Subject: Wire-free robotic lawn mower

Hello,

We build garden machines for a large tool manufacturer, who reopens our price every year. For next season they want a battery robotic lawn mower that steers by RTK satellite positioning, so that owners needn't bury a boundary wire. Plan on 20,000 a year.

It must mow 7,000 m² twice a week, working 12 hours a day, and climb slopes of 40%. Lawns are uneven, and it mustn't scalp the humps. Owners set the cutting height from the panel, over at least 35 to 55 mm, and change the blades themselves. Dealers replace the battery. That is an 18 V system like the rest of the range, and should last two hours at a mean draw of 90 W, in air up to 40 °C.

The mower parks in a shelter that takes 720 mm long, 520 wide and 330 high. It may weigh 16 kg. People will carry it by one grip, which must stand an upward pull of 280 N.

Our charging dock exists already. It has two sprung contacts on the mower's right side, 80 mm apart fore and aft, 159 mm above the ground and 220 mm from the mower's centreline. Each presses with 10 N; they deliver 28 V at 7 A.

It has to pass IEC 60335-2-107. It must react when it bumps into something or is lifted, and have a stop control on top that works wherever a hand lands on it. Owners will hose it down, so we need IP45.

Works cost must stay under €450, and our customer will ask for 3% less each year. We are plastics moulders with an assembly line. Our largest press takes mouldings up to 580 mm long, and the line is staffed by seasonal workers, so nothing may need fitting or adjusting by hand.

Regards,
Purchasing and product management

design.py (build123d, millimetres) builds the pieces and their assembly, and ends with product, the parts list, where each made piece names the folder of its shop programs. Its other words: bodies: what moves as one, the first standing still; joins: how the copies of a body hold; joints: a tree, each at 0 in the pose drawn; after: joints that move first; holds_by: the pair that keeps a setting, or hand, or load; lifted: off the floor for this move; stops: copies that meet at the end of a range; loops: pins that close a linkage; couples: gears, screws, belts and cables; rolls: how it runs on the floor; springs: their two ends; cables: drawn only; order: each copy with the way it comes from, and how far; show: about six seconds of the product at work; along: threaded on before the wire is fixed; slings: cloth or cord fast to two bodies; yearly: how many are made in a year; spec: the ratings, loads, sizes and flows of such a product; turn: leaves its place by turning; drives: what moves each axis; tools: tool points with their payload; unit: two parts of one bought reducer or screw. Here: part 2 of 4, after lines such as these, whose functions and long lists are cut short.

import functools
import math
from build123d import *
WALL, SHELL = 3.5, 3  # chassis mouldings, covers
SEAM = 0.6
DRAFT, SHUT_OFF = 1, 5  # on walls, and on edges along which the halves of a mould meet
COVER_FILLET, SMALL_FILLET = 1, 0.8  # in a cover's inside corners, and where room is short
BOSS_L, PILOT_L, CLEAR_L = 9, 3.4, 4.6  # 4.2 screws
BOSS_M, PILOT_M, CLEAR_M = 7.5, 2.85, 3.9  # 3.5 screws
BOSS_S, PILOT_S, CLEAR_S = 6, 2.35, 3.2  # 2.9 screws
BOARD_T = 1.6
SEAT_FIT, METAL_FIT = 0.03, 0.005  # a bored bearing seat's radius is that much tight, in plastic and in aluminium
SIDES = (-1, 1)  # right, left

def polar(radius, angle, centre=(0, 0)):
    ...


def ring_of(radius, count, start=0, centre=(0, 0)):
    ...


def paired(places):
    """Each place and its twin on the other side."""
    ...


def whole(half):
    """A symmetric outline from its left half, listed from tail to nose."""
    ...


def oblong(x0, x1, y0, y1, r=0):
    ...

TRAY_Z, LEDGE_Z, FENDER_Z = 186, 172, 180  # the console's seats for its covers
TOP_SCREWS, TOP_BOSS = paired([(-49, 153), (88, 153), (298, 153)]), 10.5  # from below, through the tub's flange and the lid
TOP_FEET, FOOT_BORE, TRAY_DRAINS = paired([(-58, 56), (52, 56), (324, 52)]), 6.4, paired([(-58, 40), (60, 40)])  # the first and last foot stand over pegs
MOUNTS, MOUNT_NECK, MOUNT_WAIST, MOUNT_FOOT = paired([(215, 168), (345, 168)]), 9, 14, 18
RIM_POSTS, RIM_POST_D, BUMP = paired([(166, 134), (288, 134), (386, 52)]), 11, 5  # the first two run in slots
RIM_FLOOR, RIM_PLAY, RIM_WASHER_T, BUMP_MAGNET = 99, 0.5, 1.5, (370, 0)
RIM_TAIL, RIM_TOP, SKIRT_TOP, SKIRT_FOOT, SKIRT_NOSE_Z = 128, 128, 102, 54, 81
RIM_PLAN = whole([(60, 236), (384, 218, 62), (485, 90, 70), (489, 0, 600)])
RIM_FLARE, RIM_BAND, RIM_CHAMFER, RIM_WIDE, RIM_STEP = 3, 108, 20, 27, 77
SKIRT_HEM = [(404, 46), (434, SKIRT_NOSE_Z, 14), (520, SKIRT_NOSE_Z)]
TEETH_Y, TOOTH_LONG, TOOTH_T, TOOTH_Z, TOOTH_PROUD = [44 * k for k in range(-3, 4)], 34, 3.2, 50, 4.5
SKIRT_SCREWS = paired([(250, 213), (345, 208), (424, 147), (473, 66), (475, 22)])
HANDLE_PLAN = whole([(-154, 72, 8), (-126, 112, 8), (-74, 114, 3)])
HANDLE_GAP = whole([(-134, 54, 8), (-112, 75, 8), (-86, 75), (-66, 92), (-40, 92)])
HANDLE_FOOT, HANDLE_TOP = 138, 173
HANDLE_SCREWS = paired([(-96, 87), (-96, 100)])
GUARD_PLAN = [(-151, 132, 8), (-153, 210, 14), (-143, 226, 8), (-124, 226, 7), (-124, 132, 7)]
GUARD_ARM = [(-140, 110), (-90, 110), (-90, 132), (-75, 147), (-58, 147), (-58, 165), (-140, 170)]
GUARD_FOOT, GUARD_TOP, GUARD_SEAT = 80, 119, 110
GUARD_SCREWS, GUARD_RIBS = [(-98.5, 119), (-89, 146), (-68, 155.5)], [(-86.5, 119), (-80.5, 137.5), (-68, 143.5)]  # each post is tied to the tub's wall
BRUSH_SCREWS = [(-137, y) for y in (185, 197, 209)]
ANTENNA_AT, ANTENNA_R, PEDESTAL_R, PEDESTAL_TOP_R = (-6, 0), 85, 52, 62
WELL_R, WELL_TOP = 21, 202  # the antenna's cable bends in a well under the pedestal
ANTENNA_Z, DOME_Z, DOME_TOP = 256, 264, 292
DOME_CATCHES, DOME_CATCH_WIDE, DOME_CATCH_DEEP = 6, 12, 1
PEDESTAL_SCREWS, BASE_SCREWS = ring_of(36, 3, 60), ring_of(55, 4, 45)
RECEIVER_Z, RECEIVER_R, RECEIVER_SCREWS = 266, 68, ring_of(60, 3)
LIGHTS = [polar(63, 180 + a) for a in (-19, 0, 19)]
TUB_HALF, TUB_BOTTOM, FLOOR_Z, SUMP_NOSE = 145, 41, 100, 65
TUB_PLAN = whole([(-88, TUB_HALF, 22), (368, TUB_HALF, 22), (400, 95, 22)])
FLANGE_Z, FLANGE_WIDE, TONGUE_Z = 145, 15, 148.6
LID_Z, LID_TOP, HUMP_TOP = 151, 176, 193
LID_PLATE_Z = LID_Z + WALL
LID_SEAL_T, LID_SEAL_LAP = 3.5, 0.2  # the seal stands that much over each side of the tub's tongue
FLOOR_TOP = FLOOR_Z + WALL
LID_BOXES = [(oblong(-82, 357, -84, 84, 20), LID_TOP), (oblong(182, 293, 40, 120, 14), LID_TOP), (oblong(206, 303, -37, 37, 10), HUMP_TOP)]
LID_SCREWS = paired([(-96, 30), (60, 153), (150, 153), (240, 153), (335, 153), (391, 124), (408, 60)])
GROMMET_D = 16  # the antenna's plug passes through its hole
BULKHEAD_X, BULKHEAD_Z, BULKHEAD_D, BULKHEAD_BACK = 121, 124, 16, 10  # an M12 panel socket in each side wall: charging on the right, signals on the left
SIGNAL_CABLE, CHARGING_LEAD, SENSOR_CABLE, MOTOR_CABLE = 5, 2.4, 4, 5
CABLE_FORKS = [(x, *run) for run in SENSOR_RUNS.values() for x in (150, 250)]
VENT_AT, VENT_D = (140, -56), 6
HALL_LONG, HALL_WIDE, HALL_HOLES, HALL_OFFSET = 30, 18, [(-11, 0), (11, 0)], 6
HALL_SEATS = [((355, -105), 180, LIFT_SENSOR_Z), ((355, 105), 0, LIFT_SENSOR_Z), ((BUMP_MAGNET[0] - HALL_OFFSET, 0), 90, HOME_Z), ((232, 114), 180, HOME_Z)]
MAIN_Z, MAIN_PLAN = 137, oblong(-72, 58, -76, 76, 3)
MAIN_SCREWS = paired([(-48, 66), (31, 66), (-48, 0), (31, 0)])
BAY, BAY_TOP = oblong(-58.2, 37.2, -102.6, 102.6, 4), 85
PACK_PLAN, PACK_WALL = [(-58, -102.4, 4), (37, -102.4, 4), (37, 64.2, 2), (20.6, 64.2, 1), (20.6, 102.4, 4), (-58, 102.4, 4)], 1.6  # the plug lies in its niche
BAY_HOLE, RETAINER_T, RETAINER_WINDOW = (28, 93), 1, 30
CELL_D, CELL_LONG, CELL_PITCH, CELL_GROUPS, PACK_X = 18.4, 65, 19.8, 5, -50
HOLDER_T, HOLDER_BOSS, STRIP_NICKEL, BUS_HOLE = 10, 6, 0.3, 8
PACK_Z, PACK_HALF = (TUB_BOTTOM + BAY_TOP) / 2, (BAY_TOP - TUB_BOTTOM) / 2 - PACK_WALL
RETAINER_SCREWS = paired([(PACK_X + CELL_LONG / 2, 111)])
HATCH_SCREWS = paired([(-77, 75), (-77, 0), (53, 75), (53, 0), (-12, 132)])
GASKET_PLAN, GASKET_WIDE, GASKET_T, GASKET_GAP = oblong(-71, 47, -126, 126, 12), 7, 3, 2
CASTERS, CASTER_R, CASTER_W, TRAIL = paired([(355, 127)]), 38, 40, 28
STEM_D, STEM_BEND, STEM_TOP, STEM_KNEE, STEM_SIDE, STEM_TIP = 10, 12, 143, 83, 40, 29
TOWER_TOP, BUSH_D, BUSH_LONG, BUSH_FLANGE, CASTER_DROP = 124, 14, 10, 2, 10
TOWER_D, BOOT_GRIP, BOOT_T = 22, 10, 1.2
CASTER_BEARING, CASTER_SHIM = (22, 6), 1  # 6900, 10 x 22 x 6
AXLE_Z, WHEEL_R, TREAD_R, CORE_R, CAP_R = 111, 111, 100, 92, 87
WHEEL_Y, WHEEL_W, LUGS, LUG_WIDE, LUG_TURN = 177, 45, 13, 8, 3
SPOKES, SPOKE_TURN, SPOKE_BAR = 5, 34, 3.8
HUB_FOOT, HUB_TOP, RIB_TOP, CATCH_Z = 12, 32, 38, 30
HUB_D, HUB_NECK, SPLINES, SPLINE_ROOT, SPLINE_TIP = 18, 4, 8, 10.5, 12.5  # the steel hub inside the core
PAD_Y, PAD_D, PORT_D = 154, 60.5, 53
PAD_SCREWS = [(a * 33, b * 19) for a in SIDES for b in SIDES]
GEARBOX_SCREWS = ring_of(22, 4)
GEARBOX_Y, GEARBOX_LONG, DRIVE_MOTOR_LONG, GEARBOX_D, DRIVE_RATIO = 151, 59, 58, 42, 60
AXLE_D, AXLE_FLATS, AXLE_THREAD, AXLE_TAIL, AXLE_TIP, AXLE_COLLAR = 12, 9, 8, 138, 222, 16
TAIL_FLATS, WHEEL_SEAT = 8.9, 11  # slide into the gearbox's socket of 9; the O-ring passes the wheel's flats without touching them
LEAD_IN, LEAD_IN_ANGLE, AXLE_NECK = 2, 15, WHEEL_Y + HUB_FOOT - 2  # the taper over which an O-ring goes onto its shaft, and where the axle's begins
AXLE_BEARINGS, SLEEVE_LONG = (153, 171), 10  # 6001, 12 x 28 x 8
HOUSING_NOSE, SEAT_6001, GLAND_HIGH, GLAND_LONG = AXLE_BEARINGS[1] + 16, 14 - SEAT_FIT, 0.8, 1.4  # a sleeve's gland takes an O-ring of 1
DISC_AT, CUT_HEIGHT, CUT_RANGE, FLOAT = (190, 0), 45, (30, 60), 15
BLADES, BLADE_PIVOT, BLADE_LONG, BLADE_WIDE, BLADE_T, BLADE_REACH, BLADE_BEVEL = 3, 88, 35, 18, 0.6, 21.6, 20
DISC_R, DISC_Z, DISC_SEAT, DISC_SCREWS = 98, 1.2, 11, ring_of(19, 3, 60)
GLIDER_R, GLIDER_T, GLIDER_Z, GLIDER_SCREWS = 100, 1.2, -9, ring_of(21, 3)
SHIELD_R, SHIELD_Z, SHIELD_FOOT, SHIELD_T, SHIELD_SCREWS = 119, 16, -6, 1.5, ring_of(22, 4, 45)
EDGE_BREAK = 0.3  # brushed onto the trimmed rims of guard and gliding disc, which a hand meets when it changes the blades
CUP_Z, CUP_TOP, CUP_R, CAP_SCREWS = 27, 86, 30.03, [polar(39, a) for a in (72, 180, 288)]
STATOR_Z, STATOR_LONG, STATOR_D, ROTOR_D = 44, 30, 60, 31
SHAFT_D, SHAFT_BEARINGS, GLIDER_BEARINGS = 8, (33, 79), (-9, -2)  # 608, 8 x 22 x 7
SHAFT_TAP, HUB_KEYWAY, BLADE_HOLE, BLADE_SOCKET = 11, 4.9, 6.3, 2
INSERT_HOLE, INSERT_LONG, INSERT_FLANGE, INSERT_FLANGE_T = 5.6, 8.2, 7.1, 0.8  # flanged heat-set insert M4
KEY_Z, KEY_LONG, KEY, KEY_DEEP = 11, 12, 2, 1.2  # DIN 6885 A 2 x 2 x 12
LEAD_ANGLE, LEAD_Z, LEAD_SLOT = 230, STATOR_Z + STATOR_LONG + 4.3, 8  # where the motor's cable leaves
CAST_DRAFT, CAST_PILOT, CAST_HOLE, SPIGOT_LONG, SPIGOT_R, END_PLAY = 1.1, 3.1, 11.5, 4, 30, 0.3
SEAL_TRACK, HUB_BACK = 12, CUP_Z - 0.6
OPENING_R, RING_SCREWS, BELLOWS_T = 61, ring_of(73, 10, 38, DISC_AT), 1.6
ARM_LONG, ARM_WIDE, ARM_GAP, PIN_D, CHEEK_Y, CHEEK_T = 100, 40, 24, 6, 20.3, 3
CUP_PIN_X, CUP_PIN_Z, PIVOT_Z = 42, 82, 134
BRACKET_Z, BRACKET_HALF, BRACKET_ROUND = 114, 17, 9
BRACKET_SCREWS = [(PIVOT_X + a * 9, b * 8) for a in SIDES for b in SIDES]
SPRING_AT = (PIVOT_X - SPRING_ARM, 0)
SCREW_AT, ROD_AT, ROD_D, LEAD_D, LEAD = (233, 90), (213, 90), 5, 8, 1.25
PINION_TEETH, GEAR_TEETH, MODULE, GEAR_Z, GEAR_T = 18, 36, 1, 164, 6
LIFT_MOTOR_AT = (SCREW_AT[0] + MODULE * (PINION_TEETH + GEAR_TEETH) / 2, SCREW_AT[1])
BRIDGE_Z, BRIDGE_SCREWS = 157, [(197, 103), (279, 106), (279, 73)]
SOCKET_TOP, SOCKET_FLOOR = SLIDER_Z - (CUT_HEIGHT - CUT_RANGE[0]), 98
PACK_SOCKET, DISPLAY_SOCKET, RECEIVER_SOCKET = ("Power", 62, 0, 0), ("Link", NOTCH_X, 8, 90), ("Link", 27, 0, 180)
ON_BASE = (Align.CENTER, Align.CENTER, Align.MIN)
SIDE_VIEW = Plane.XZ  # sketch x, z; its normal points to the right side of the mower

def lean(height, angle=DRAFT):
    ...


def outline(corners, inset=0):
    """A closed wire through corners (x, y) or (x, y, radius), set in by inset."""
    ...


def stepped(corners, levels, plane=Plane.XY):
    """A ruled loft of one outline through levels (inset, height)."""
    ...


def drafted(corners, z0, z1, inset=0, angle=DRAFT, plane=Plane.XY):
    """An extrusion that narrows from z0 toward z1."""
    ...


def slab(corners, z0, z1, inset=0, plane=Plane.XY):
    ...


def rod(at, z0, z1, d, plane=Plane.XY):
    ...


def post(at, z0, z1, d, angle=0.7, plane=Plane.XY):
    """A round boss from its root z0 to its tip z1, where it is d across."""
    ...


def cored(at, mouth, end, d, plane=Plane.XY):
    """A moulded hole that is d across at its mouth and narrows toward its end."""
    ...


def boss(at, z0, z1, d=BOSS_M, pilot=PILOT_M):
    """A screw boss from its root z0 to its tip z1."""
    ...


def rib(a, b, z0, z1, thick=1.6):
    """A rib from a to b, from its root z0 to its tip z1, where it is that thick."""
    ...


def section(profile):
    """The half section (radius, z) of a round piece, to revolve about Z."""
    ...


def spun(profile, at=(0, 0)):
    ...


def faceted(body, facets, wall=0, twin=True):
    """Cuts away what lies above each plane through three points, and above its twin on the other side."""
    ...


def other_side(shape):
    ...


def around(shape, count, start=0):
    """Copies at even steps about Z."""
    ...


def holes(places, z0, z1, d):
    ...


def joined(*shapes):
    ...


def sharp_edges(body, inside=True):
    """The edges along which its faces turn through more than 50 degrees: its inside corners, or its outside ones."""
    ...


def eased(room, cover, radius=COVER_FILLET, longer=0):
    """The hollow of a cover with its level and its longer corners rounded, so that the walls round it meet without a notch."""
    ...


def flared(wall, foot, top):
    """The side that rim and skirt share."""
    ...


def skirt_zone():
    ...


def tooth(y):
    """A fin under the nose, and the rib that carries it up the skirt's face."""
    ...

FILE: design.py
def make_skirt():
    with BuildPart() as skirt:
        add(flared(0, SKIRT_FOOT, SKIRT_TOP))
        add(flared(WALL, SKIRT_FOOT - 1, SKIRT_TOP - WALL), mode=Mode.SUBTRACT)
        add(Pos(SEAM, 0, 0) * skirt_zone(), mode=Mode.INTERSECT)
        add(slab([*SKIRT_HEM, (520, SKIRT_HEM[0][1])], -250, 250, plane=SIDE_VIEW), mode=Mode.SUBTRACT)
        add([solid for y in TEETH_Y for solid in tooth(y)])
        add([drafted(RIM_PLAN, SKIRT_TOP + 1, FLOOR_Z - WALL - 2, RIM_CHAMFER - 2, 3 * SHUT_OFF), *holes(SKIRT_SCREWS, SKIRT_TOP - WALL, SKIRT_TOP, CLEAR_M)], mode=Mode.SUBTRACT)
    return skirt.part


def make_handle():
    def body(wall):
        frame = stepped(HANDLE_PLAN, [(wall, HANDLE_FOOT - wall), (wall + 0.8, HANDLE_TOP - 9 - 0.4 * wall), (6 + 0.6 * wall, HANDLE_TOP - wall)])
        return frame - drafted(HANDLE_GAP, HANDLE_TOP + 1, HANDLE_FOOT - 5, -wall - 1, 1.5)

    (x, near), (_, far) = HANDLE_SCREWS[1], HANDLE_SCREWS[3]
    well = lambda s, r: [(x - 5, s * (near - 7.5), r), (x + 5, s * (near - 7.5), r), (x + 5, s * (far + 5), 4), (x - 5, s * (far + 5), 4)]
    wells = lambda wall: [drafted(well(s, 0 if wall else 2), HANDLE_TOP + 1, LID_PLATE_Z + WALL - wall, -0.7 * wall) for s in SIDES]
    with BuildPart() as handle:
        add(body(0))
        add(eased(body(WALL), handle.solid(), SMALL_FILLET, longer=10).cut(*wells(WALL)), mode=Mode.SUBTRACT)
        add(wells(0), mode=Mode.SUBTRACT)
        add(drafted(oblong(x - 9, 0, -130, 130), HANDLE_FOOT - 1, LID_PLATE_Z, 0, 3), mode=Mode.SUBTRACT)  # lies on the lid
        add(holes(HANDLE_SCREWS, LID_PLATE_Z, LID_PLATE_Z + WALL, CLEAR_L), mode=Mode.SUBTRACT)
    return handle.part


@functools.cache
def make_left_guard():
    def body(wall):
        bar = stepped(GUARD_PLAN, [(wall, GUARD_FOOT - wall), (wall + 0.7, GUARD_TOP - 7 - 0.4 * wall), (2 + wall, GUARD_TOP - 2.5 - 0.7 * wall), (5 + 0.5 * wall, GUARD_TOP - wall)])
        return joined(bar, drafted(GUARD_ARM, GUARD_FOOT - wall, GUARD_SEAT - wall, wall))

    with BuildPart() as guard:
        add(body(0))
        add(eased(body(WALL), guard.solid()).cut(*(boss(at, GUARD_TOP, GUARD_FOOT, BOSS_L - 0.6, PILOT_L) for at in BRUSH_SCREWS)), mode=Mode.SUBTRACT)
        add(slab([(-123, GUARD_FOOT - 1), (-50, GUARD_FOOT - 1), (-50, GUARD_SEAT - 10)], -180, -100, plane=SIDE_VIEW), mode=Mode.SUBTRACT)
        add(slab([(216, GUARD_FOOT - 1), (230, GUARD_FOOT - 1), (230, GUARD_FOOT + 16)], -160, -120, plane=Plane.YZ), mode=Mode.SUBTRACT)
        add(holes(GUARD_SCREWS, GUARD_SEAT - WALL, GUARD_SEAT, CLEAR_M), mode=Mode.SUBTRACT)
    return guard.part


def make_right_guard():
    with BuildPart() as guard:
        add(other_side(make_left_guard()))
    return guard.part


def make_wheel_brush():
    """A bought strip brush: its back at z = 0, its tufts toward +X."""
    with BuildPart() as brush:
        add(slab(oblong(-7, 9, -18, 18, 2), -6, 0))
        add([rod((y, -3), 9, 30.3, 4, Plane.YZ) for y in range(-15, 16, 5)])
        add(holes([(0, y - BRUSH_SCREWS[1][1]) for _, y in BRUSH_SCREWS], -6, 0, CLEAR_L), mode=Mode.SUBTRACT)
    return brush.part


# ---------------------------------------------------------------- Antenna


def make_pedestal():
    def body(wall):
        return spun([(0, TRAY_Z + wall), (PEDESTAL_R + 0.2 - wall, TRAY_Z + wall), (PEDESTAL_R + 1.3 - wall, 236, 30), (PEDESTAL_TOP_R - 1.1 * wall, ANTENNA_Z), (0, ANTENNA_Z)])

    centre, spigot = (0, 0), TRAY_Z - SHELL
    with BuildPart() as pedestal:
        add([body(0), post(centre, TRAY_Z, spigot, 2 * (WELL_R + SHELL))])
        add(body(WALL).cut(*(post(at, 228, ANTENNA_Z, BOSS_M) for at in BASE_SCREWS), *(post(at, TRAY_Z, TRAY_Z + 13, BOSS_L) for at in PEDESTAL_SCREWS),
                           post(centre, TRAY_Z, WELL_TOP, 2 * (WELL_R + SHELL))), mode=Mode.SUBTRACT)
        add([cored(at, ANTENNA_Z, ANTENNA_Z - 8, PILOT_M) for at in BASE_SCREWS] + [cored(at, TRAY_Z, TRAY_Z + 11, PILOT_L) for at in PEDESTAL_SCREWS], mode=Mode.SUBTRACT)
        add([post(centre, spigot, WELL_TOP - WALL, 2 * WELL_R), rod(centre, WELL_TOP - WALL, WELL_TOP, GROMMET_D)], mode=Mode.SUBTRACT)
        fillet([edge for edge in sharp_edges(pedestal.part) if edge.length > math.pi * WELL_R and edge.center().Z > TRAY_Z + 1], WALL / 2)
    return pedestal.part


def make_antenna_base():
    floor, rim, edge = ANTENNA_Z + SHELL, DOME_Z + 2, ANTENNA_R - SHELL - 0.2
    with BuildPart() as base:
        revolve(section([(44, ANTENNA_Z), (65, ANTENNA_Z), (edge - 2, rim), (edge, rim), (edge, rim + 2.5), (edge - 2.2, rim + 2.5), (edge - 2.3, rim + 7), (edge - 4.3, rim + 7),
                         (edge - 4.5, rim + 1.5), (64.3, floor), (44, floor)]), Axis.Z)
        add([boss(at, floor, RECEIVER_Z, BOSS_S, PILOT_S) for at in RECEIVER_SCREWS])
        add(holes(BASE_SCREWS, ANTENNA_Z, floor, CLEAR_M), mode=Mode.SUBTRACT)
        add(spun([(59, ANTENNA_Z), (59, ANTENNA_Z + 1.15), (61.1, ANTENNA_Z + 1.15), (61.1, ANTENNA_Z)]), mode=Mode.SUBTRACT)  # for an O-ring 118 x 1.5
    return base.part


def dome_catches():
    """They snap under the base's edge, one after the other."""
    inner, back = ANTENNA_R - SHELL, DOME_Z + 1.85
    crest = inner - DOME_CATCH_DEEP
    ring = spun([(inner + 0.5, DOME_Z), (inner + 0.5, back), (crest, back), (crest, back - 0.15), (inner - 0.1, DOME_Z)])
    return around(ring & drafted(oblong(crest - 2, ANTENNA_R, -DOME_CATCH_WIDE / 2, DOME_CATCH_WIDE / 2), back + 1, DOME_Z - 1), DOME_CATCHES)


def plain_dome():
    def body(wall):
        return spun([(0, DOME_Z), (ANTENNA_R - wall, DOME_Z), (ANTENNA_R - 0.3 - wall, 281.5 - wall, 5.5 - wall), (38, DOME_TOP - wall, 300 - wall), (0, DOME_TOP - wall)])

    inside = [Rot(0, 0, a) * rib((ANTENNA_R - 9, 0), (ANTENNA_R - 1, 0), DOME_TOP, DOME_Z + 9, 1.4) for a in range(30, 360, 60)]  # rest on the base
    with BuildPart() as dome:
        add(body(0))
        add(body(SHELL).cut(*inside), mode=Mode.SUBTRACT)
        add(holes(LIGHTS, DOME_Z, DOME_TOP, 3.1), mode=Mode.SUBTRACT)
    return dome.part


def make_antenna_dome():
    with BuildPart() as dome:
        add([plain_dome(), *dome_catches()])
    return dome.part


# ---------------------------------------------------------------- Sealed chassis


def tower(at, base, top):
    """A hollow cone that carries a screw boss high above the floor: (its outside, its hollow)."""
    shoulder = top - 9
    return joined(post(at, base, shoulder, 13, 2), post(at, shoulder, top, BOSS_S + 0.5)), post(at, base - WALL, shoulder - 2.5, 8.2, 2)


def cable_fork(x, y, z):
    """Its slot holds a sensor cable clear of the cutter."""
    half = SENSOR_CABLE / 2
    return rib((x, y - half - 2.5), (x, y + half + 2.5), FLOOR_TOP, z + 4, 2) - drafted(oblong(x - 3, x + 3, y - half, y + half), z + 4, z - half, -0.1, 1)


def tub_body(wall):
    shell = drafted(TUB_PLAN, TONGUE_Z, TUB_BOTTOM + wall, wall)
    step = drafted(oblong(SUMP_NOSE, 500, -200, 200), 30, FLOOR_Z + wall, -wall - lean(TUB_BOTTOM - 30, 2), 2)
    return shell.cut(step, drafted(BAY, 30, BAY_TOP + wall, -wall - lean(BAY_TOP - 30)))


def rim_post_foot():
    return RIM_FLOOR - WALL - RIM_PLAY


def hall_screws():
    """Place and seat height of both screws of each Hall board."""
    return [(polar(x, turn, at), z) for at, turn, z in HALL_SEATS for x, _ in HALL_HOLES]


def plain_tub():
    """The tub without the axle pads and the holes for the bulkhead sockets, which slides form."""
    under = FLANGE_Z - WALL
    towers = [tower(at, BAY_TOP + WALL, MAIN_Z) for at in MAIN_SCREWS] + [tower(at, FLOOR_TOP, BRIDGE_Z) for at in BRIDGE_SCREWS] + [tower(at, FLOOR_TOP, z) for at, z in hall_screws()[:4]]
    blind = [(at, rim_post_foot(), 13, BOSS_L, PILOT_L) for at in RIM_POSTS] + [(at, FLOOR_Z, 10, BOSS_M, PILOT_M) for at in RING_SCREWS]
    blind += [(at, TUB_BOTTOM, 10, BOSS_M, PILOT_M) for at in HATCH_SCREWS + RETAINER_SCREWS]
    floor_ribs = [((x, -140), (x, -40)) for x in (110, 280)] + [((110, 40), (110, 140)), ((296, 40), (296, 140)), ((80, -100), (372, -100)), ((80, 100), (170, 100)), ((378, -98), (378, 98))]
    wall_ribs = [((x, side * (TUB_HALF - WALL - 4.5)), (x, side * (TUB_HALF - 2.5))) for x in (85, 138, 185, 265) for side in SIDES]
    with BuildPart() as tub:
        add(tub_body(0).split(Plane.XY.offset(FLANGE_Z), Keep.BOTTOM))
        add([slab(TUB_PLAN, under, FLANGE_Z, -FLANGE_WIDE), drafted(TUB_PLAN, FLANGE_Z, TONGUE_Z)])  # the tongue presses the seal
        add(holes(MOUNTS, under, FLANGE_Z, MOUNT_FOOT + 8))  # ears for the bumper's mounts
        add(tub_body(WALL), mode=Mode.SUBTRACT)
        fillet(sharp_edges(tub.part), WALL / 2)
        add([solid for at in LID_SCREWS + HANDLE_SCREWS for solid in (post(at, FLANGE_Z, LID_Z, BOSS_L), post(at, under, LID_Z - 16, BOSS_L))]
            + [post(at, FLANGE_Z, LID_Z, BOSS_L) for at in TOP_SCREWS] + [post(at, FLOOR_Z, rim_post_foot(), RIM_POST_D) for at in RIM_POSTS]
            + [post(at, under, GUARD_SEAT, BOSS_M) for at in paired(GUARD_SCREWS)]
            + [rib(a, b, under, GUARD_SEAT + 1, 2) for a, b in zip(paired(GUARD_SCREWS), paired(GUARD_RIBS))]
            + [post(at, z + WALL, z + deep + 2, d) for at, z, deep, d, _ in blind] + [solid for solid, _ in towers]
            + [post(at, FLOOR_TOP, TOWER_TOP, TOWER_D) for at in CASTERS] + [cable_fork(*at) for at in CABLE_FORKS]
            + [boss(at, FLOOR_TOP, BRACKET_Z, BOSS_L, PILOT_L) for at in BRACKET_SCREWS]
            + [boss(at, FLOOR_TOP, z, BOSS_S, PILOT_S) for at, z in hall_screws()[4:]]
            + [boss(SPRING_AT, FLOOR_TOP, FLOOR_TOP + 4, 10.5, 7)]
            + [solid for at in (SCREW_AT, ROD_AT) for solid in (post(at, FLOOR_TOP, SOCKET_TOP, 10), post(at, FLOOR_Z, SOCKET_FLOOR - 2.5, 10))]
            + [rib(a, b, FLOOR_TOP, FLOOR_TOP + 9, 2) for a, b in floor_ribs] + [rib(a, b, FLOOR_TOP, FLANGE_Z - 12, 2) for a, b in wall_ribs])
        add([cored(at, LID_Z, LID_Z - 16, PILOT_L) for at in LID_SCREWS + HANDLE_SCREWS] + [hole for at in paired(GUARD_SCREWS) for hole in (cored(at, GUARD_SEAT, GUARD_SEAT + 20, PILOT_M), cored(at, FLANGE_Z, GUARD_SEAT + 23, 4))]
            + [cored(at, z, z + deep, pilot) for at, z, deep, _, pilot in blind] + [hollow for _, hollow in towers]
            + [cored(at, top, top - 9, PILOT_S) for at, top in [*((at, MAIN_Z) for at in MAIN_SCREWS), *((at, BRIDGE_Z) for at in BRIDGE_SCREWS), *hall_screws()[:4]]]
            + [cored(at, under, LID_Z, CLEAR_L + 0.2) for at in TOP_SCREWS] + holes(MOUNTS, under, FLANGE_Z, MOUNT_NECK)
            + [cored(at, mouth, (FLOOR_Z + TOWER_TOP) / 2, BUSH_D) for at in CASTERS for mouth in (FLOOR_Z, TOWER_TOP)]
            + [rod(SCREW_AT, SOCKET_FLOOR, SOCKET_TOP, ROD_D + 0.2), rod(ROD_AT, SOCKET_FLOOR, SOCKET_TOP, ROD_D - 0.04)]
            + [rod(DISC_AT, FLOOR_Z, FLOOR_TOP, 2 * OPENING_R), rod(BAY_HOLE, BAY_TOP, BAY_TOP + WALL, 16)], mode=Mode.SUBTRACT)
    return tub.part


def axle_plane(side):
    """Its Z runs outward along that wheel's axle, from the middle of the mower."""
    return Plane((0, 0, AXLE_Z), x_dir=(1, 0, 0), z_dir=(0, side, 0))


def axle_port(side):
    return post((0, 0), PAD_Y, TUB_HALF - 6, PORT_D, 0.6, axle_plane(side))


def bulkhead_port(side, reach=TUB_HALF + 1):
    return post((BULKHEAD_X, -side * (BULKHEAD_Z - AXLE_Z)), reach, TUB_HALF - 6, BULKHEAD_D + 0.3, 0.6, axle_plane(side))


def make_tub():
    root = TUB_HALF - 2.2
    with BuildPart() as tub:
        add(plain_tub())
        add([post(at, root, PAD_Y, d, plane=axle_plane(side)) for side in SIDES for at, d in [((0, 0), PAD_D)] + [(at, BOSS_L) for at in PAD_SCREWS]])
        add([port(side) for side in SIDES for port in (axle_port, bulkhead_port)] + [cored(at, PAD_Y, PAD_Y - 9.5, PILOT_L, axle_plane(side)) for side in SIDES for at in PAD_SCREWS], mode=Mode.SUBTRACT)
    return tub.part


def moved_by(places, at):
    return [(x + at[0], y + at[1]) for x, y in places]


def make_lid():
    """It carries no cable and no board, and so lifts straight off."""
    ceiling = LID_TOP - WALL
    boxes = lambda wall: [drafted(plan, LID_PLATE_Z - wall, top - wall, wall, 2) for plan, top in LID_BOXES]
    band = lambda inset: drafted(TUB_PLAN, LID_Z, FLANGE_Z + 1, inset) - drafted(TUB_PLAN, FLANGE_Z + 1, LID_Z, inset + 1.6)
    with BuildPart() as lid:
        add([slab(TUB_PLAN, LID_Z, LID_PLATE_Z, -FLANGE_WIDE), *boxes(0)])
        add(boxes(WALL), mode=Mode.SUBTRACT)
        fillet(sharp_edges(lid.part), WALL / 2)
        add([rib((x, -82), (x, 82), ceiling, ceiling - 6, 2) for x in (-58, 46, 90)])
        add([band(-2.3), band(WALL + 0.6)]  # the seal's groove
            + [boss(at, ceiling, GEAR_Z + GEAR_T + 0.6, 10, 7) for at in (SCREW_AT, LIFT_MOTOR_AT)]  # keep the gears on their shafts
            + [post(at, LID_TOP, LID_TOP + 5, FOOT_BORE - 1.2, 3) for at in (TOP_FEET[0], TOP_FEET[-1])])  # locate the top
        add(holes(LID_SCREWS + HANDLE_SCREWS + TOP_SCREWS, LID_Z, LID_PLATE_Z, CLEAR_L) + [rod(VENT_AT, ceiling, LID_TOP, VENT_D)], mode=Mode.SUBTRACT)
    return lid.part


def make_lid_seal():
    """Closed-cell EPDM foam, soft enough for the lid to stay flat between its screws. Drawn at its free height; the tub's tongue presses a third of it away."""
    with BuildPart() as seal:
        add(slab(TUB_PLAN, 0, LID_SEAL_T, -LID_SEAL_LAP))
        add(slab(TUB_PLAN, 0, LID_SEAL_T, WALL + LID_SEAL_LAP), mode=Mode.SUBTRACT)
    return seal.part


# ---------------------------------------------------------------- Battery


def cell_groups():
    """The middle of each group of four cells, across the pack."""
    return [2 * CELL_PITCH * (k - (CELL_GROUPS - 1) / 2) for k in range(CELL_GROUPS)]


def cells_of(middle):
    return [(middle + a * CELL_PITCH / 2, b * CELL_PITCH / 2) for a in SIDES for b in SIDES]


def protection_screws():
    return [(CELL_PITCH * k, 0) for k in (-2, 1)]


def make_cell_holder():
    """Its outer face lies at z = 0, flush with the cells' ends."""
    half_long, half_high = CELL_GROUPS * CELL_PITCH + 1.3, PACK_HALF
    between = [CELL_PITCH * k for k in range(1 - CELL_GROUPS, CELL_GROUPS) if (CELL_PITCH * k, 0) not in protection_screws()]
    with BuildPart() as holder:
        add(drafted(oblong(-half_long, half_long, -half_high, half_high, 10), 0, -HOLDER_T, 0, 0.6))
        add([post(at, 0, HOLDER_BOSS, BOSS_S) for at in protection_screws()])
        add([cored(at, -HOLDER_T, 0, CELL_D + 0.4) for middle in cell_groups() for at in cells_of(middle)] + [cored((x, 0), -HOLDER_T, 0, 6.5) for x in between]
            + [cored((side * (half_long - 3.6), 0), -HOLDER_T, 0, 4.4) for side in SIDES]
            + [cored((CELL_PITCH * k, side * (half_high + 0.1)), -HOLDER_T, 0, 8.3) for k in range(1 - CELL_GROUPS, CELL_GROUPS) for side in SIDES]
            + [solid for at in protection_screws() for solid in (cored(at, HOLDER_BOSS, -1.5, PILOT_S), cored(at, -HOLDER_T, -1.5, 6.5))], mode=Mode.SUBTRACT)
    return holder.part


def bus_holes(groups):
    return [(CELL_PITCH * k, 0) for k in range(1 - groups, groups)]


def bus_plan(groups):
    return oblong(-groups * CELL_PITCH + 3, groups * CELL_PITCH - 3, -CELL_PITCH + 4, CELL_PITCH - 4, 4)


def make_bus_plate(groups):
    """Joins one group of cells, or two in series."""
    with BuildPart() as plate:
        extrude(Face(outline(bus_plan(groups))), STRIP_NICKEL, dir=(0, 0, 1))
        add(holes(bus_holes(groups), 0, STRIP_NICKEL, BUS_HOLE), mode=Mode.SUBTRACT)
    return plate.part


def make_long_bus():
    return make_bus_plate(2)


def make_short_bus():
    return make_bus_plate(1)


@functools.cache
def make_upper_pack_case():
    """Its rim lies at z = 0, where it is welded to the lower half; its ribs hold the two cell holders."""
    wall, board = PACK_PLAN[-1][1] - 1, PACK_X + CELL_LONG + HOLDER_BOSS + BOARD_T
    half, high, _ = connector_size(PACK_SOCKET[0])
    with BuildPart() as case:
        add(drafted(PACK_PLAN, 0, PACK_HALF + PACK_WALL))
        fillet(case.edges().group_by(Axis.Z)[-1], 1.5 * PACK_WALL)
        add(drafted(PACK_PLAN, 0, PACK_HALF, PACK_WALL), mode=Mode.SUBTRACT)
        fillet(sharp_edges(case.part), PACK_WALL / 2)
        add([rib((x, side * (wall - 4)), (x, side * wall), PACK_HALF, 1, 1.2) for x in (PACK_X - 0.85, PACK_X + CELL_LONG + 0.85) for side in SIDES])
        add(drafted(oblong(board - 0.2, board + high + 2.6, PACK_SOCKET[1], PACK_SOCKET[1] + 4), 0, half + 0.1, -lean(half, SHUT_OFF), SHUT_OFF), mode=Mode.SUBTRACT)  # for the plug
    return case.part


def make_lower_pack_case():
    with BuildPart() as case:
        add(make_upper_pack_case().mirror(Plane.XY))
    return case.part


def retainer_plan():
    x, y = RETAINER_SCREWS[1]
    return [(px, side * py, 3) for side in SIDES for px, py in [(x - 33, 92), (x - 8, y + 6), (x + 8, y + 6), (x + 33, 92)][::-side]]


def retainer_windows():
    return [(RETAINER_SCREWS[0][0], y) for y in (-66, -22, 22, 66)]


def make_battery_retainer():
    with BuildPart() as retainer:
        extrude(Face(outline(retainer_plan())), RETAINER_T, dir=(0, 0, 1))
        add(holes(RETAINER_SCREWS, 0, RETAINER_T, CLEAR_M) + holes(retainer_windows(), 0, RETAINER_T, RETAINER_WINDOW), mode=Mode.SUBTRACT)
    return retainer.part


def make_battery_gasket():
    """Drawn at its free thickness."""
    with BuildPart() as gasket:
        add(slab(GASKET_PLAN, 0, GASKET_T))
        add(slab(GASKET_PLAN, 0, GASKET_T, GASKET_WIDE), mode=Mode.SUBTRACT)
    return gasket.part


def make_battery_cover():
    face = TUB_BOTTOM - GASKET_GAP
    with BuildPart() as cover:
        add(slab(oblong(-83, 59, -138, 138, 20), face - SHELL, face))
        add(drafted(GASKET_PLAN, face - SHELL, face - SHELL - 4, GASKET_WIDE - SHELL, 8))
        add(drafted(GASKET_PLAN, face, face - 4, GASKET_WIDE, 8), mode=Mode.SUBTRACT)
        add([post(at, face, TUB_BOTTOM, 8) for at in HATCH_SCREWS])  # limit the gasket's squeeze
        add([cored(at, face - SHELL, TUB_BOTTOM, CLEAR_M + 0.1) for at in HATCH_SCREWS], mode=Mode.SUBTRACT)
    return cover.part


# ---------------------------------------------------------------- Casters


def stem_corners():
    """The stem's middle line, with the swivel axis at x = y = 0."""
    return [(0, 0, STEM_TOP), (0, 0, STEM_KNEE), (0, STEM_SIDE, STEM_KNEE), (-TRAIL, STEM_SIDE, CASTER_R), (-TRAIL, -STEM_TIP, CASTER_R)]


def stem_pins():
    """Where the four cross pins lie: over the tower, under it, and on both sides of the wheel."""
    wheel = CASTER_W / 2 + CASTER_SHIM + 1.8
    return [(0, 0, TOWER_TOP + BUSH_FLANGE + 3.5 + CASTER_DROP), (0, 0, FLOOR_Z - BUSH_FLANGE - 3.5), (-TRAIL, wheel, CASTER_R), (-TRAIL, -wheel, CASTER_R)]


def make_caster_stem():
    with BuildPart() as stem:
        with BuildLine() as path:
            FilletPolyline(*stem_corners(), radius=STEM_BEND)
        with BuildSketch(Plane.XY.offset(STEM_TOP)):
            Circle(STEM_D / 2)
        sweep(path=path.line)
        add([rod((y, z), x - 6, x + 6, 3, Plane.YZ) for x, y, z in stem_pins()], mode=Mode.SUBTRACT)
    return stem.part


def make_caster_half():
    """Half a hollow wheel with a seat for its bearing; two pegs find the sockets of its twin."""
    side, seat, floor = CASTER_W / 2, CASTER_BEARING[0] / 2 - 0.02, CASTER_W / 2 - CASTER_BEARING[1]
    pegs, sockets = ring_of(21, 2), ring_of(21, 2, 90)
    with BuildPart() as half:
        revolve(section([(seat - 1.3, 0), (seat + 1, 0), (seat + 1.2, floor - 3), (seat + 2.9, floor - 1.5), (seat + 3, side - 3), (CASTER_R - 4, side - 3, 9), (CASTER_R - 3, 0), (CASTER_R, 0),
                         (CASTER_R - 1, side, 12), (seat + 0.5, side), (seat, side - 0.5), (seat - lean(side - floor, 0.6), floor), (seat - 1.5, floor)]), Axis.Z)
        add([post(at, side - 2, -3, 3.1) for at in pegs] + [boss(at, side - 2, 0, 6.5, 3.3) for at in sockets])
    return half.part

def make_caster_bearing_outer():
    """With its two seals, which lie a little under its faces."""
    r, wide = CASTER_BEARING[0] / 2, CASTER_BEARING[1]
    with BuildPart() as ring:
        revolve(section([(7.2, 0.4), (r - 1.8, 0.4), (r - 1.8, 0), (r, 0), (r, wide), (r - 1.8, wide), (r - 1.8, wide - 0.4), (7.2, wide - 0.4)]), Axis.Z)
    return ring.part


def make_caster_bush():
    """The stem's washers keep it in the tower."""
    bore = STEM_D / 2 + 0.1
    with BuildPart() as bush:
        revolve(section([(bore + 0.5, -BUSH_FLANGE), (10, -BUSH_FLANGE), (10, 0), (BUSH_D / 2 + 0.05, 0), (BUSH_D / 2 - 0.05, BUSH_LONG - 0.5), (BUSH_D / 2 - 0.5, BUSH_LONG), (bore, BUSH_LONG),
                         (bore + 0.1, 0.5 - BUSH_FLANGE)]), Axis.Z)
    return bush.part


def make_stem_boot():
    """Stretched over a caster's tower, whose top lies at z = 0, it shuts the stem out of the sealed room; the lid keeps it on."""
    mouth, crown, top = TOWER_D / 2 - 0.15, TOWER_D / 2 - 0.5, LID_Z - TOWER_TOP
    with BuildPart() as boot:
        revolve(section([(mouth + 0.5, -BOOT_GRIP), (mouth + BOOT_T + 0.4, -BOOT_GRIP), (crown + BOOT_T, top, 2), (0, top), (0, top - BOOT_T), (crown, top - BOOT_T, 0.8), (mouth, 1 - BOOT_GRIP)]), Axis.Z)
    return boot.part


# ---------------------------------------------------------------- Drive wheels


def double_flat(d, flats, z0, z1):
    return rod((0, 0), z0, z1, d) & slab(oblong(-d, d, -flats / 2, flats / 2), z0, z1)


def hub_splines():
    flanks = ((SPLINE_ROOT, -15), (SPLINE_TIP, -8), (SPLINE_TIP, 8), (SPLINE_ROOT, 15))
    return [(*polar(r, 360 * k / SPLINES + a), 0.6) for k in range(SPLINES) for r, a in flanks]


def hub_envelope():
    """What the hub takes up inside the core."""
    return joined(rod((0, 0), HUB_FOOT, HUB_TOP, HUB_D), slab(hub_splines(), HUB_FOOT + HUB_NECK, HUB_TOP - HUB_NECK))


def hub_bore(z0, z1):
    return double_flat(WHEEL_SEAT + 0.1, AXLE_FLATS + 0.1, z0, z1)


def make_wheel_hub():
    """It takes the axle's flats and the nut's clamp, so that neither bears on plastic."""
    with BuildPart() as hub:
        add(hub_envelope())
        add(hub_bore(HUB_FOOT, HUB_TOP), mode=Mode.SUBTRACT)
    return hub.part


def make_wheel_core():
    inner, recess, barrel, root = CAP_R + 0.6, 21, SPLINE_TIP + 2.5, 2
    with BuildPart() as core:
        revolve(section([(0, HUB_FOOT), (recess, HUB_FOOT, root), (recess + 3, 0.5), (CORE_R - 2.6, 0.5), (CORE_R - 2.5, 3), (CORE_R, 3), (CORE_R - 0.45, WHEEL_W - 3), (inner, WHEEL_W - 3),
                         (inner - 0.45, 4.7, root), (recess + 6.5, 4.7, root), (recess + 3.5, HUB_FOOT + 4.2), (barrel + 0.2, HUB_FOOT + 4.2, root), (barrel, HUB_TOP - 1),
                         (barrel - 1, HUB_TOP), (0, HUB_TOP)]), Axis.Z)
        side_view = [(8, HUB_FOOT + 1), (recess + 1, HUB_FOOT + 1), (recess + 4, 2), (CORE_R, 2), (CORE_R, RIB_TOP), (70, RIB_TOP), (50, HUB_TOP - 2), (8, HUB_TOP - 2)]
        web = rib((9, 0), (inner + 1, 0), 2, RIB_TOP, 2.4) & slab(side_view, -5, 5, plane=SIDE_VIEW)
        add(around(web, 2 * SPOKES, 18))
        catch = spun([(inner - 3, 0), (inner + 1.4, 0), (inner + 1.1, CATCH_Z), (inner - 2.7, CATCH_Z)]) & drafted(oblong(70, 100, -5.5, 5.5), 0, CATCH_Z, -lean(CATCH_Z, SHUT_OFF), SHUT_OFF)
        add([hub_envelope(), *around(catch, SPOKES)], mode=Mode.SUBTRACT)
    return core.part


def core_envelope():
    """What the core takes up inside the tyre."""
    return spun([(0, 0), (CORE_R - 2.6, 0), (CORE_R - 2.6, 0.5), (CORE_R - 2.5, 3), (CORE_R, 3), (CORE_R - 0.45, WHEEL_W - 3), (CAP_R + 0.6, WHEEL_W - 3), (CAP_R + 0.7, WHEEL_W), (0, WHEEL_W)])


def make_tyre():
    middle, radial = WHEEL_W / 2, Plane.YZ

    def lug(z0, z1):
        plan = [(TREAD_R - 5, -9), (WHEEL_R - 1, -5), (WHEEL_R - 1, 5), (TREAD_R - 5, 9)]
        return drafted(plan, z1, z0, 0, 3)

    stud = lambda z: post((0, z), TREAD_R - 2, WHEEL_R - 0.2, 9, 16, radial)
    with BuildPart() as tyre:
        revolve(section([(CAP_R - 5, 0), (TREAD_R - 1.5, 0), (TREAD_R, middle), (TREAD_R - 1.5, WHEEL_W), (CAP_R - 5, WHEEL_W)]), Axis.Z)
        half = 180 / LUGS
        add([*around(lug(WHEEL_W, WHEEL_W - LUG_WIDE), LUGS), *around(stud(middle + 6), LUGS, half), *around(stud(middle - 6), LUGS), *around(lug(0, LUG_WIDE), LUGS, half)])
        add(core_envelope(), mode=Mode.SUBTRACT)
    return tyre.part


def make_wheel_cap():
    face, hub_r, ring_r, deep = WHEEL_W + 0.5, 16, 71, 5.5
    dome = lambda drop: spun([(0, 20), (CAP_R + 5, 20), (CAP_R + 5, face - drop), (ring_r + 4, face + 1 - drop), (hub_r - 4, face + 7 - drop), (0, face + 7 - drop)])
    # Five Y-shaped ribs: each pair of their arms frames a tapering slot, and a three-cornered pocket lies in each fork.
    between, fork, tip = 180 / SPOKES, 30, 9
    knee = polar(SPOKE_BAR / 2, between / 2 - 100, polar(fork, between))
    slot = whole([(*polar(SPOKE_BAR / 2, between - 90, polar(hub_r - 3, between)), 0.5), (*knee, 1.5), (ring_r, tip, 1.5)])
    spread = math.degrees(math.asin((tip + SPOKE_BAR) / ring_r))
    pocket = [(*polar(fork + SPOKE_BAR * 0.75, between), 1.5), (*polar(ring_r, spread), 1.5), (*polar(ring_r + 7, between), 66), (*polar(ring_r, 2 * between - spread), 1.5)]
    floor = Plane((ring_r + 4, 0, face + 1 - deep), z_dir=(6, 0, ring_r + 8 - hub_r))
    sunk = [drafted(plan, face + 8, face - deep, -0.3, 3).split(floor.rotated((0, 0, turn)), Keep.TOP) for plan, turn in ((slot, 0), (pocket, between))]
    hook = spun([(CAP_R - 2.1, RIB_TOP), (CAP_R - 1.9, CATCH_Z - 5), (CAP_R - 0.2, CATCH_Z - 5), (CAP_R + 1.2, CATCH_Z - 0.8), (CAP_R + 1.2, CATCH_Z - 0.1), (CAP_R + 0.1, CATCH_Z - 0.1), (CAP_R, RIB_TOP)])
    with BuildPart() as cap:
        add(post((0, 0), RIB_TOP, face + 9, 2 * (CAP_R - lean(face + 9 - RIB_TOP)), DRAFT) & dome(0))
        add([solid for cut in sunk for solid in around(cut, SPOKES)], mode=Mode.SUBTRACT)
        add(post((0, 0), face - 1, face + 8.5, 2 * hub_r, 8))
        add(post((0, 0), RIB_TOP, face + 9, 2 * ring_r + 8) & dome(deep + 2.2), mode=Mode.SUBTRACT)
        add([spun([(ring_r + 3, RIB_TOP), (CAP_R - 2.1, RIB_TOP), (CAP_R - 2.3, face - 2.2), (ring_r + 3.2, face - 1.5)]), post((0, 0), RIB_TOP, face + 6, 2 * hub_r - 5, 3)], mode=Mode.SUBTRACT)
        add(around(hook & drafted(oblong(70, 100, -5, 5), RIB_TOP, CATCH_Z - 5, -0.5, SHUT_OFF), SPOKES))
    return cap.part


# ---------------------------------------------------------------- Wheel drives


def make_axle_housing():
    inner, outer = AXLE_BEARINGS
    back, nose, seat_r = PAD_Y + 4, HOUSING_NOSE, SEAT_6001
    flange = [(-39, -24, 6), (-14, -30.5, 20), (14, -30.5, 20), (39, -24, 6), (39, 24, 6), (14, 30.5, 20), (-14, 30.5, 20), (-39, 24, 6)]
    with BuildPart() as housing:
        add(drafted(flange, PAD_Y, back))
        add([post((0, 0), back, nose, 33.6), post((0, 0), PAD_Y, GEARBOX_Y, 33.6, 2), post((0, 0), PAD_Y, GEARBOX_Y, PORT_D - 0.3, 2) - post((0, 0), GEARBOX_Y, PAD_Y, PORT_D - 5, 2)])
        add([post(at, PAD_Y, GEARBOX_Y, 7.5, 2) for at in GEARBOX_SCREWS])
        add(around(faceted(rib((16, 0), (29, 0), back, back + 15, 2), [((29, 0, back), (29, 9, back), (17, 0, back + 15))], twin=False), 4, 45))
        add([spun([(0, GEARBOX_Y), (seat_r + 0.5, GEARBOX_Y), (seat_r, GEARBOX_Y + 0.5), (seat_r, inner + 8), (12.8, inner + 8), (12.6, outer), (seat_r, outer),
                   (seat_r, nose - 0.5), (seat_r + 0.5, nose), (0, nose)]),
             spun([(PORT_D / 2 + 0.6, PAD_Y), (PORT_D / 2 + 0.6, PAD_Y + 1.15), (PORT_D / 2 + 2.7, PAD_Y + 1.15), (PORT_D / 2 + 2.7, PAD_Y)]),  # for an O-ring 55 x 1.5
             *(cored(at, back, GEARBOX_Y, CLEAR_L) for at in GEARBOX_SCREWS), *(cored(at, back, PAD_Y, CLEAR_L + 0.1) for at in PAD_SCREWS)], mode=Mode.SUBTRACT)
    return housing.part


def axle_profile():
    r, seat, thread, collar, shoulder = AXLE_D / 2, WHEEL_SEAT / 2, AXLE_THREAD / 2, AXLE_BEARINGS[0], axle_flats()[1][1]
    return [(0, AXLE_TAIL), (r - 0.5, AXLE_TAIL), (r, AXLE_TAIL + 0.5), (r, collar - 3), (AXLE_COLLAR / 2, collar - 3), (AXLE_COLLAR / 2, collar), (r, collar), (r, AXLE_NECK - LEAD_IN),
            (seat, AXLE_NECK), (seat, shoulder - 0.5), (seat - 0.5, shoulder), (thread, shoulder), (thread, AXLE_TIP - 1), (thread - 1, AXLE_TIP), (0, AXLE_TIP)]


def axle_flats():
    """From, to and across: for the gearbox, and for the wheel. The thread begins inside the hub, which leaves the nut 3 mm in hand."""
    return [(AXLE_TAIL, AXLE_BEARINGS[0] - 4, TAIL_FLATS), (WHEEL_Y + HUB_FOOT - 1.5, WHEEL_Y + HUB_TOP - 3.5, AXLE_FLATS)]


def make_axle():
    with BuildPart() as axle:
        revolve(section(axle_profile()), Axis.Z)
        add([slab(oblong(-9, 9, *sorted((side * across / 2, side * 9))), z0, z1) for z0, z1, across in axle_flats() for side in SIDES], mode=Mode.SUBTRACT)
    return axle.part


def sleeve_profile(shaft, outside, long):
    """A lip seal runs on it; the O-ring in its gland, which faces the bearing, closes the way along the shaft."""
    bore, gland, r = shaft / 2 + 0.05, shaft / 2 + GLAND_HIGH, outside / 2
    return [(gland, 0), (r, 0), (r, long - 0.5), (r - 0.5, long), (bore, long), (bore, GLAND_LONG), (gland, GLAND_LONG)]


def axle_sleeve_profile():
    return sleeve_profile(AXLE_D, AXLE_COLLAR, SLEEVE_LONG)


def make_axle_sleeve():
    with BuildPart() as sleeve:
        revolve(section(axle_sleeve_profile()), Axis.Z)
    return sleeve.part


def make_gearbox_case():
    """The bought gearmotor's ring gear and flange."""
    r, tail = GEARBOX_D / 2, GEARBOX_Y - GEARBOX_LONG
    with BuildPart() as case:
        revolve(section([(4, tail), (r, tail), (r, GEARBOX_Y - 8), (26, GEARBOX_Y - 8), (26, GEARBOX_Y), (13.9, GEARBOX_Y), (13.9, GEARBOX_Y + 2), (11, GEARBOX_Y + 2), (11, GEARBOX_Y - 15),
                         (r - 3, GEARBOX_Y - 15), (r - 3, tail + 4), (4, tail + 4)]), Axis.Z)
        add(holes(GEARBOX_SCREWS, GEARBOX_Y - 8, GEARBOX_Y, 4), mode=Mode.SUBTRACT)
    return case.part


def make_gearbox_carrier():
    """Three stages of planets on their carriers, and the output socket; the teeth aren't drawn."""
    tail = GEARBOX_Y - GEARBOX_LONG + 4.5
    with BuildPart() as carrier:
        for z in (tail, tail + 13, tail + 26):
            add([*holes(ring_of(10.6, 3), z, z + 9, 14.4), rod((0, 0), z + 9, z + 13, 33)])
        add(holes([(0, 0)], tail + 13, tail + 35, 6.4) + [rod((0, 0), tail + 39, GEARBOX_Y - 2, 21.9)])
        add(double_flat(AXLE_D + 0.05, AXLE_FLATS + 0.05, AXLE_TAIL - 0.5, GEARBOX_Y), mode=Mode.SUBTRACT)
    return carrier.part


def make_drive_stator():
    r, nose = GEARBOX_D / 2, GEARBOX_Y - GEARBOX_LONG
    tail = nose - DRIVE_MOTOR_LONG
    with BuildPart() as stator:
        revolve(section([(0, tail), (r - 2, tail), (r, tail + 2), (r, nose), (2.55, nose), (2.55, nose - 6), (r - 2, nose - 6), (r - 2, nose - 10), (10.5, nose - 10), (10.5, tail + 16),
                         (r - 2, tail + 16), (r - 2, tail + 11), (2.55, tail + 11), (2.55, tail + 4), (0, tail + 4)]), Axis.Z)
    return stator.part


def make_drive_rotor():
    """With the first sun gear on its shaft."""
    nose = GEARBOX_Y - GEARBOX_LONG
    tail = nose - DRIVE_MOTOR_LONG
    with BuildPart() as rotor:
        add([rod((0, 0), tail + 4.2, nose + 5, 5), rod((0, 0), tail + 16, nose - 10, 20), rod((0, 0), nose + 4.5, nose + 13, 6.4)])
    return rotor.part


# ---------------------------------------------------------------- Cutter


def cup_pins():
    return [(CUP_PIN_X, CUP_PIN_Z + k * ARM_GAP) for k in (0, 1)]


def lead_slot(wider=0):
    return Rot(0, 0, LEAD_ANGLE) * drafted(oblong(20, 40, -LEAD_SLOT / 2, LEAD_SLOT / 2), CUP_TOP, STATOR_Z + STATOR_LONG, -wider, 3)


def plain_cup():
    """The motor cup without its drilled holes."""
    floor, bearing, top, seat = CUP_Z + SHELL, SHAFT_BEARINGS[0], cup_pins()[1][1] + 7, 11 - METAL_FIT
    outside, cast = lambda z: CUP_R + SHELL - lean(CUP_TOP - z, 0.8), lambda z: CUP_R - 0.18 - lean(CUP_TOP - z, CAST_DRAFT)
    side_view = [(15, CUP_PIN_Z - 26), (CUP_PIN_X + 7, CUP_PIN_Z - 6), (CUP_PIN_X + 7.5, CUP_TOP), (CUP_PIN_X + 7, top, 6), (CUP_PIN_X - 7, top, 6), (29, CUP_TOP), (15, CUP_TOP)]
    plate = oblong(0, 60, CHEEK_Y, CHEEK_Y + CHEEK_T)
    cheek = stepped(plate, [(lean(35, 0.9), CUP_TOP - 35), (0, CUP_TOP), (lean(30, 0.9), CUP_TOP + 30)]) & slab(side_view, -40, 0, plane=SIDE_VIEW)
    lug = lambda at: Rot(0, 0, math.degrees(math.atan2(at[1], at[0]))) * drafted(oblong(CUP_R - 4, math.hypot(*at) + 3.6, -3.6, 3.6, 3.1), CUP_TOP, CUP_TOP - 14, 0, 1.5)
    with BuildPart() as cup:
        revolve(section([(0, CUP_Z), (outside(CUP_Z), CUP_Z), (outside(CUP_TOP), CUP_TOP), (0, CUP_TOP)]), Axis.Z)
        add([cheek, other_side(cheek), *map(lug, CAP_SCREWS)])
        add(spun([(0, floor), (cast(floor), floor, 1.5), (cast(STATOR_Z), STATOR_Z), (CUP_R, STATOR_Z), (CUP_R, CUP_TOP), (0, CUP_TOP)]), mode=Mode.SUBTRACT)  # the stator stands on the step
        add([post((0, 0), floor, bearing + 7, 27, 3), *(post(at, floor, STATOR_Z - 2, 5.5, 3) for at in SHIELD_SCREWS)])
        add([spun([(0, CUP_Z), (seat + 0.4, CUP_Z), (seat, CUP_Z + 0.4), (seat, bearing - 1), (9.5, bearing - 1), (9.6, bearing), (seat, bearing), (seat, bearing + 6.5), (seat + 0.5, bearing + 7), (0, bearing + 7)]),
             lead_slot()], mode=Mode.SUBTRACT)
    return cup.part


def make_motor_cup():
    """The motor's own housing, in aluminium so that it carries the stator's heat away."""
    with BuildPart() as cup:
        add(plain_cup())
        add([*holes(SHIELD_SCREWS, CUP_Z, CUP_Z + CAST_HOLE, CAST_PILOT), *holes(CAP_SCREWS, CUP_TOP - CAST_HOLE, CUP_TOP, CAST_PILOT)], mode=Mode.SUBTRACT)
        add([rod(at, -40, 40, PIN_D, SIDE_VIEW) for at in cup_pins()], mode=Mode.SUBTRACT)
    return cup.part


def plain_cap():
    """The motor cap without its drilled holes."""
    bearing, seat, spigot, roof = SHAFT_BEARINGS[1], 11 - METAL_FIT, CUP_TOP - SPIGOT_LONG, SHAFT_BEARINGS[1] + 7 + END_PLAY
    with BuildPart() as cap:
        with BuildSketch(Plane.XY.offset(CUP_TOP)):
            Circle(CUP_R + SHELL)
            for at in CAP_SCREWS:
                SlotCenterPoint([0.8 * v for v in at], at, 9)
        extrude(amount=SHELL)
        add([spun([(SPIGOT_R - 2.8, CUP_TOP), (SPIGOT_R, CUP_TOP), (SPIGOT_R, spigot + 0.4), (SPIGOT_R - 0.4, spigot), (SPIGOT_R - 2.4, spigot)]), post((0, 0), CUP_TOP, bearing, 27, 3)])
        add(spun([(0, bearing), (seat + 0.5, bearing), (seat, bearing + 0.5), (seat, roof), (8.5, roof), (8, roof + 0.6), (0, roof + 0.6)]), mode=Mode.SUBTRACT)
    return cap.part


def make_motor_cap():
    with BuildPart() as cap:
        add(plain_cap())
        add(holes(CAP_SCREWS, CUP_TOP, CUP_TOP + SHELL, CLEAR_M), mode=Mode.SUBTRACT)
    return cap.part


def make_motor_grommet():
    """Bought with the motor's cable; it slides into the cup's slot, and the cap keeps it there."""
    foot, outside = STATOR_Z + STATOR_LONG, CUP_R + SHELL + 0.1
    band = lambda r0, r1, top: spun([(r0, foot), (r1, foot), (r1, top), (r0, top)])
    with BuildPart() as grommet:
        add([band(CUP_R - 0.1, outside, CUP_TOP) & lead_slot(), band(outside, outside + 1.5, CUP_TOP) & lead_slot(1.5), band(CUP_R - 1.6, CUP_R - 0.1, CUP_TOP - SPIGOT_LONG) & lead_slot(1.5)])
        add(Rot(0, 0, LEAD_ANGLE) * rod((0, LEAD_Z), 20, 40, MOTOR_CABLE, Plane.YZ), mode=Mode.SUBTRACT)
    return grommet.part


def make_cutter_stator():
    """A bought frameless stator: nine wound teeth inside the yoke."""
    with BuildPart() as stator:
        with BuildSketch():
            Circle(STATOR_D / 2)
            Circle(ROTOR_D / 2 + 0.5, mode=Mode.SUBTRACT)
            with PolarLocations(ROTOR_D / 2 + 4, 9):
                Rectangle(10, 1.5, mode=Mode.SUBTRACT)
        extrude(amount=STATOR_LONG)
    return stator.part


def make_cutter_rotor():
    with BuildPart() as rotor:
        Cylinder(ROTOR_D / 2, STATOR_LONG - 4, align=ON_BASE)
        Hole(5.02)
    return rotor.part


def shaft_profile():
    r, foot, low, high = SHAFT_D / 2, GLIDER_BEARINGS[0] + 0.3, SHAFT_BEARINGS[0] + 7, SHAFT_BEARINGS[1]
    return [(0, foot), (r - lean(LEAD_IN, LEAD_IN_ANGLE), foot), (r, foot + LEAD_IN), (r, low), (5, low), (5, high), (r, high), (r, high + 6.5), (r - 0.5, high + 7), (0, high + 7)]


def keyway(x0, x1):
    with BuildPart() as slot:
        with BuildSketch(Plane.YZ.offset(x0)), Locations((0, KEY_Z + KEY_LONG / 2)):
            SlotOverall(KEY_LONG, KEY, rotation=90)
        extrude(amount=x1 - x0)
    return slot.part


def make_cutter_shaft():
    foot = shaft_profile()[0][1]
    with BuildPart() as shaft:
        revolve(section(shaft_profile()), Axis.Z)
        add([rod((0, 0), foot, foot + SHAFT_TAP, 4), rod((0, 0), foot, foot + SHAFT_TAP + 3, 3.3), keyway(SHAFT_D / 2 - KEY_DEEP, SHAFT_D)], mode=Mode.SUBTRACT)
    return shaft.part


def make_key():
    with BuildPart() as key:
        add(keyway(SHAFT_D / 2 - KEY_DEEP, SHAFT_D / 2 - KEY_DEEP + KEY))
    return key.part


def hub_profile():
    bore, foot = SHAFT_D / 2 + 0.025, GLIDER_BEARINGS[1] + 7
    return [(bore, foot), (6, foot), (6, DISC_SEAT - 3), (9.5, DISC_SEAT - 3), (10, DISC_SEAT - 2.5), (10, DISC_SEAT), (24, DISC_SEAT), (24, DISC_SEAT + 7), (10, DISC_SEAT + 7),
            (10, HUB_BACK - 0.4), (9.6, HUB_BACK), (bore, HUB_BACK)]


def shaft_sleeve_profile():
    return sleeve_profile(SHAFT_D, SEAL_TRACK, SHAFT_BEARINGS[0] - HUB_BACK)


def make_shaft_sleeve():
    with BuildPart() as sleeve:
        revolve(section(shaft_sleeve_profile()), Axis.Z)
    return sleeve.part


def make_cutter_hub():
    with BuildPart() as hub:
        revolve(section(hub_profile()), Axis.Z)
        add([slab(oblong(0, HUB_KEYWAY, -KEY / 2, KEY / 2), 0, 40), *holes(DISC_SCREWS, DISC_SEAT, DISC_SEAT + 7, 4)], mode=Mode.SUBTRACT)
    return hub.part


def make_blade_disc():
    plate, pivots = DISC_Z + WALL, ring_of(BLADE_PIVOT, BLADES)
    with BuildPart() as disc:
        revolve(section([(10.1, DISC_SEAT - WALL), (30, DISC_SEAT - WALL), (44, DISC_Z), (DISC_R, DISC_Z), (DISC_R - 0.1, plate + 4), (DISC_R - 2.3, plate + 4), (DISC_R - 2.4, plate), (44.7, plate),
                         (30.7, DISC_SEAT), (10.1, DISC_SEAT)]), Axis.Z)
        add([post(at, plate, DISC_SEAT, 11.5) for at in pivots] + around(rib((43, 0), (DISC_R - 1.5, 0), plate - 1, plate + 3.5, 2), 12, 15))
        add([cored(at, DISC_Z, DISC_SEAT, INSERT_HOLE) for at in pivots] + holes(pivots, DISC_Z, DISC_Z + INSERT_FLANGE_T, INSERT_FLANGE + 0.1)
            + holes(DISC_SCREWS, DISC_SEAT - WALL, DISC_SEAT, 4.5), mode=Mode.SUBTRACT)
    return disc.part


def blade_plan():
    return oblong(BLADE_REACH - BLADE_LONG, BLADE_REACH, -BLADE_WIDE / 2, BLADE_WIDE / 2, 0.5)


def make_blade():
    half, run = BLADE_WIDE / 2, BLADE_T / math.tan(math.radians(BLADE_BEVEL))
    with BuildPart() as blade:
        extrude(Face(outline(blade_plan())), BLADE_T, dir=(0, 0, 1))
        add(slab([(-half, 0), (half, 0), (half - run, BLADE_T), (run - half, BLADE_T)], -30, 30, plane=Plane.YZ), mode=Mode.INTERSECT)  # both edges cut
        Hole(BLADE_HOLE / 2)
    return blade.part


def blade_screw_profile(shank=4):
    return [(0, -2.6), (4.3, -2.6), (5, -1.9), (5, 0), (3, 0), (3, DISC_Z), (shank / 2, DISC_Z), (shank / 2, DISC_Z + 8.5), (shank / 2 - 0.5, DISC_Z + 9), (0, DISC_Z + 9)]


def make_blade_screw():
    with BuildPart() as screw:
        revolve(section(blade_screw_profile()), Axis.Z)
        with BuildSketch(Plane.XY.offset(blade_screw_profile()[0][1])):
            RegularPolygon(1.5, 6, major_radius=False)
        extrude(amount=BLADE_SOCKET, mode=Mode.SUBTRACT)
    return screw.part


def make_glider_hub():
    top = GLIDER_BEARINGS[1] + 7
    with BuildPart() as hub:
        revolve(section([(11.5, GLIDER_Z), (26, GLIDER_Z), (26, GLIDER_Z + 2.5), (14, GLIDER_Z + 2.5), (13.8, top + 2), (9, top + 2), (9, top), (11 - SEAT_FIT, top),
                         (11 - SEAT_FIT, GLIDER_Z + 0.5)]), Axis.Z)
        add([post(at, GLIDER_Z + 2.5, GLIDER_Z + 10, BOSS_M) for at in GLIDER_SCREWS])
        add([cored(at, GLIDER_Z, GLIDER_Z + 10, PILOT_M) for at in GLIDER_SCREWS], mode=Mode.SUBTRACT)
    return hub.part


def glider_face(drop, reach=GLIDER_R):
    """The dish's upper face, or the one that much below it."""
    slope = 0.1
    knee = 55 + drop * slope / 2
    return [(0, GLIDER_Z - drop), (knee, GLIDER_Z - drop, 40 + drop), (reach, GLIDER_Z - drop + slope * (reach - knee))]


def glider_holes():
    """The last reaches each blade screw in turn."""
    return [((0, 0), 18), *((at, CLEAR_M) for at in GLIDER_SCREWS), (polar(BLADE_PIVOT, 60), 13)]


def make_gliding_disc():
    with BuildPart() as disc:
        revolve(section(glider_face(GLIDER_T) + glider_face(0)[::-1]), Axis.Z)
        chamfer(sharp_edges(disc.part, inside=False), EDGE_BREAK)
        add([rod(at, -20, 0, d) for at, d in glider_holes()], mode=Mode.SUBTRACT)
    return disc.part
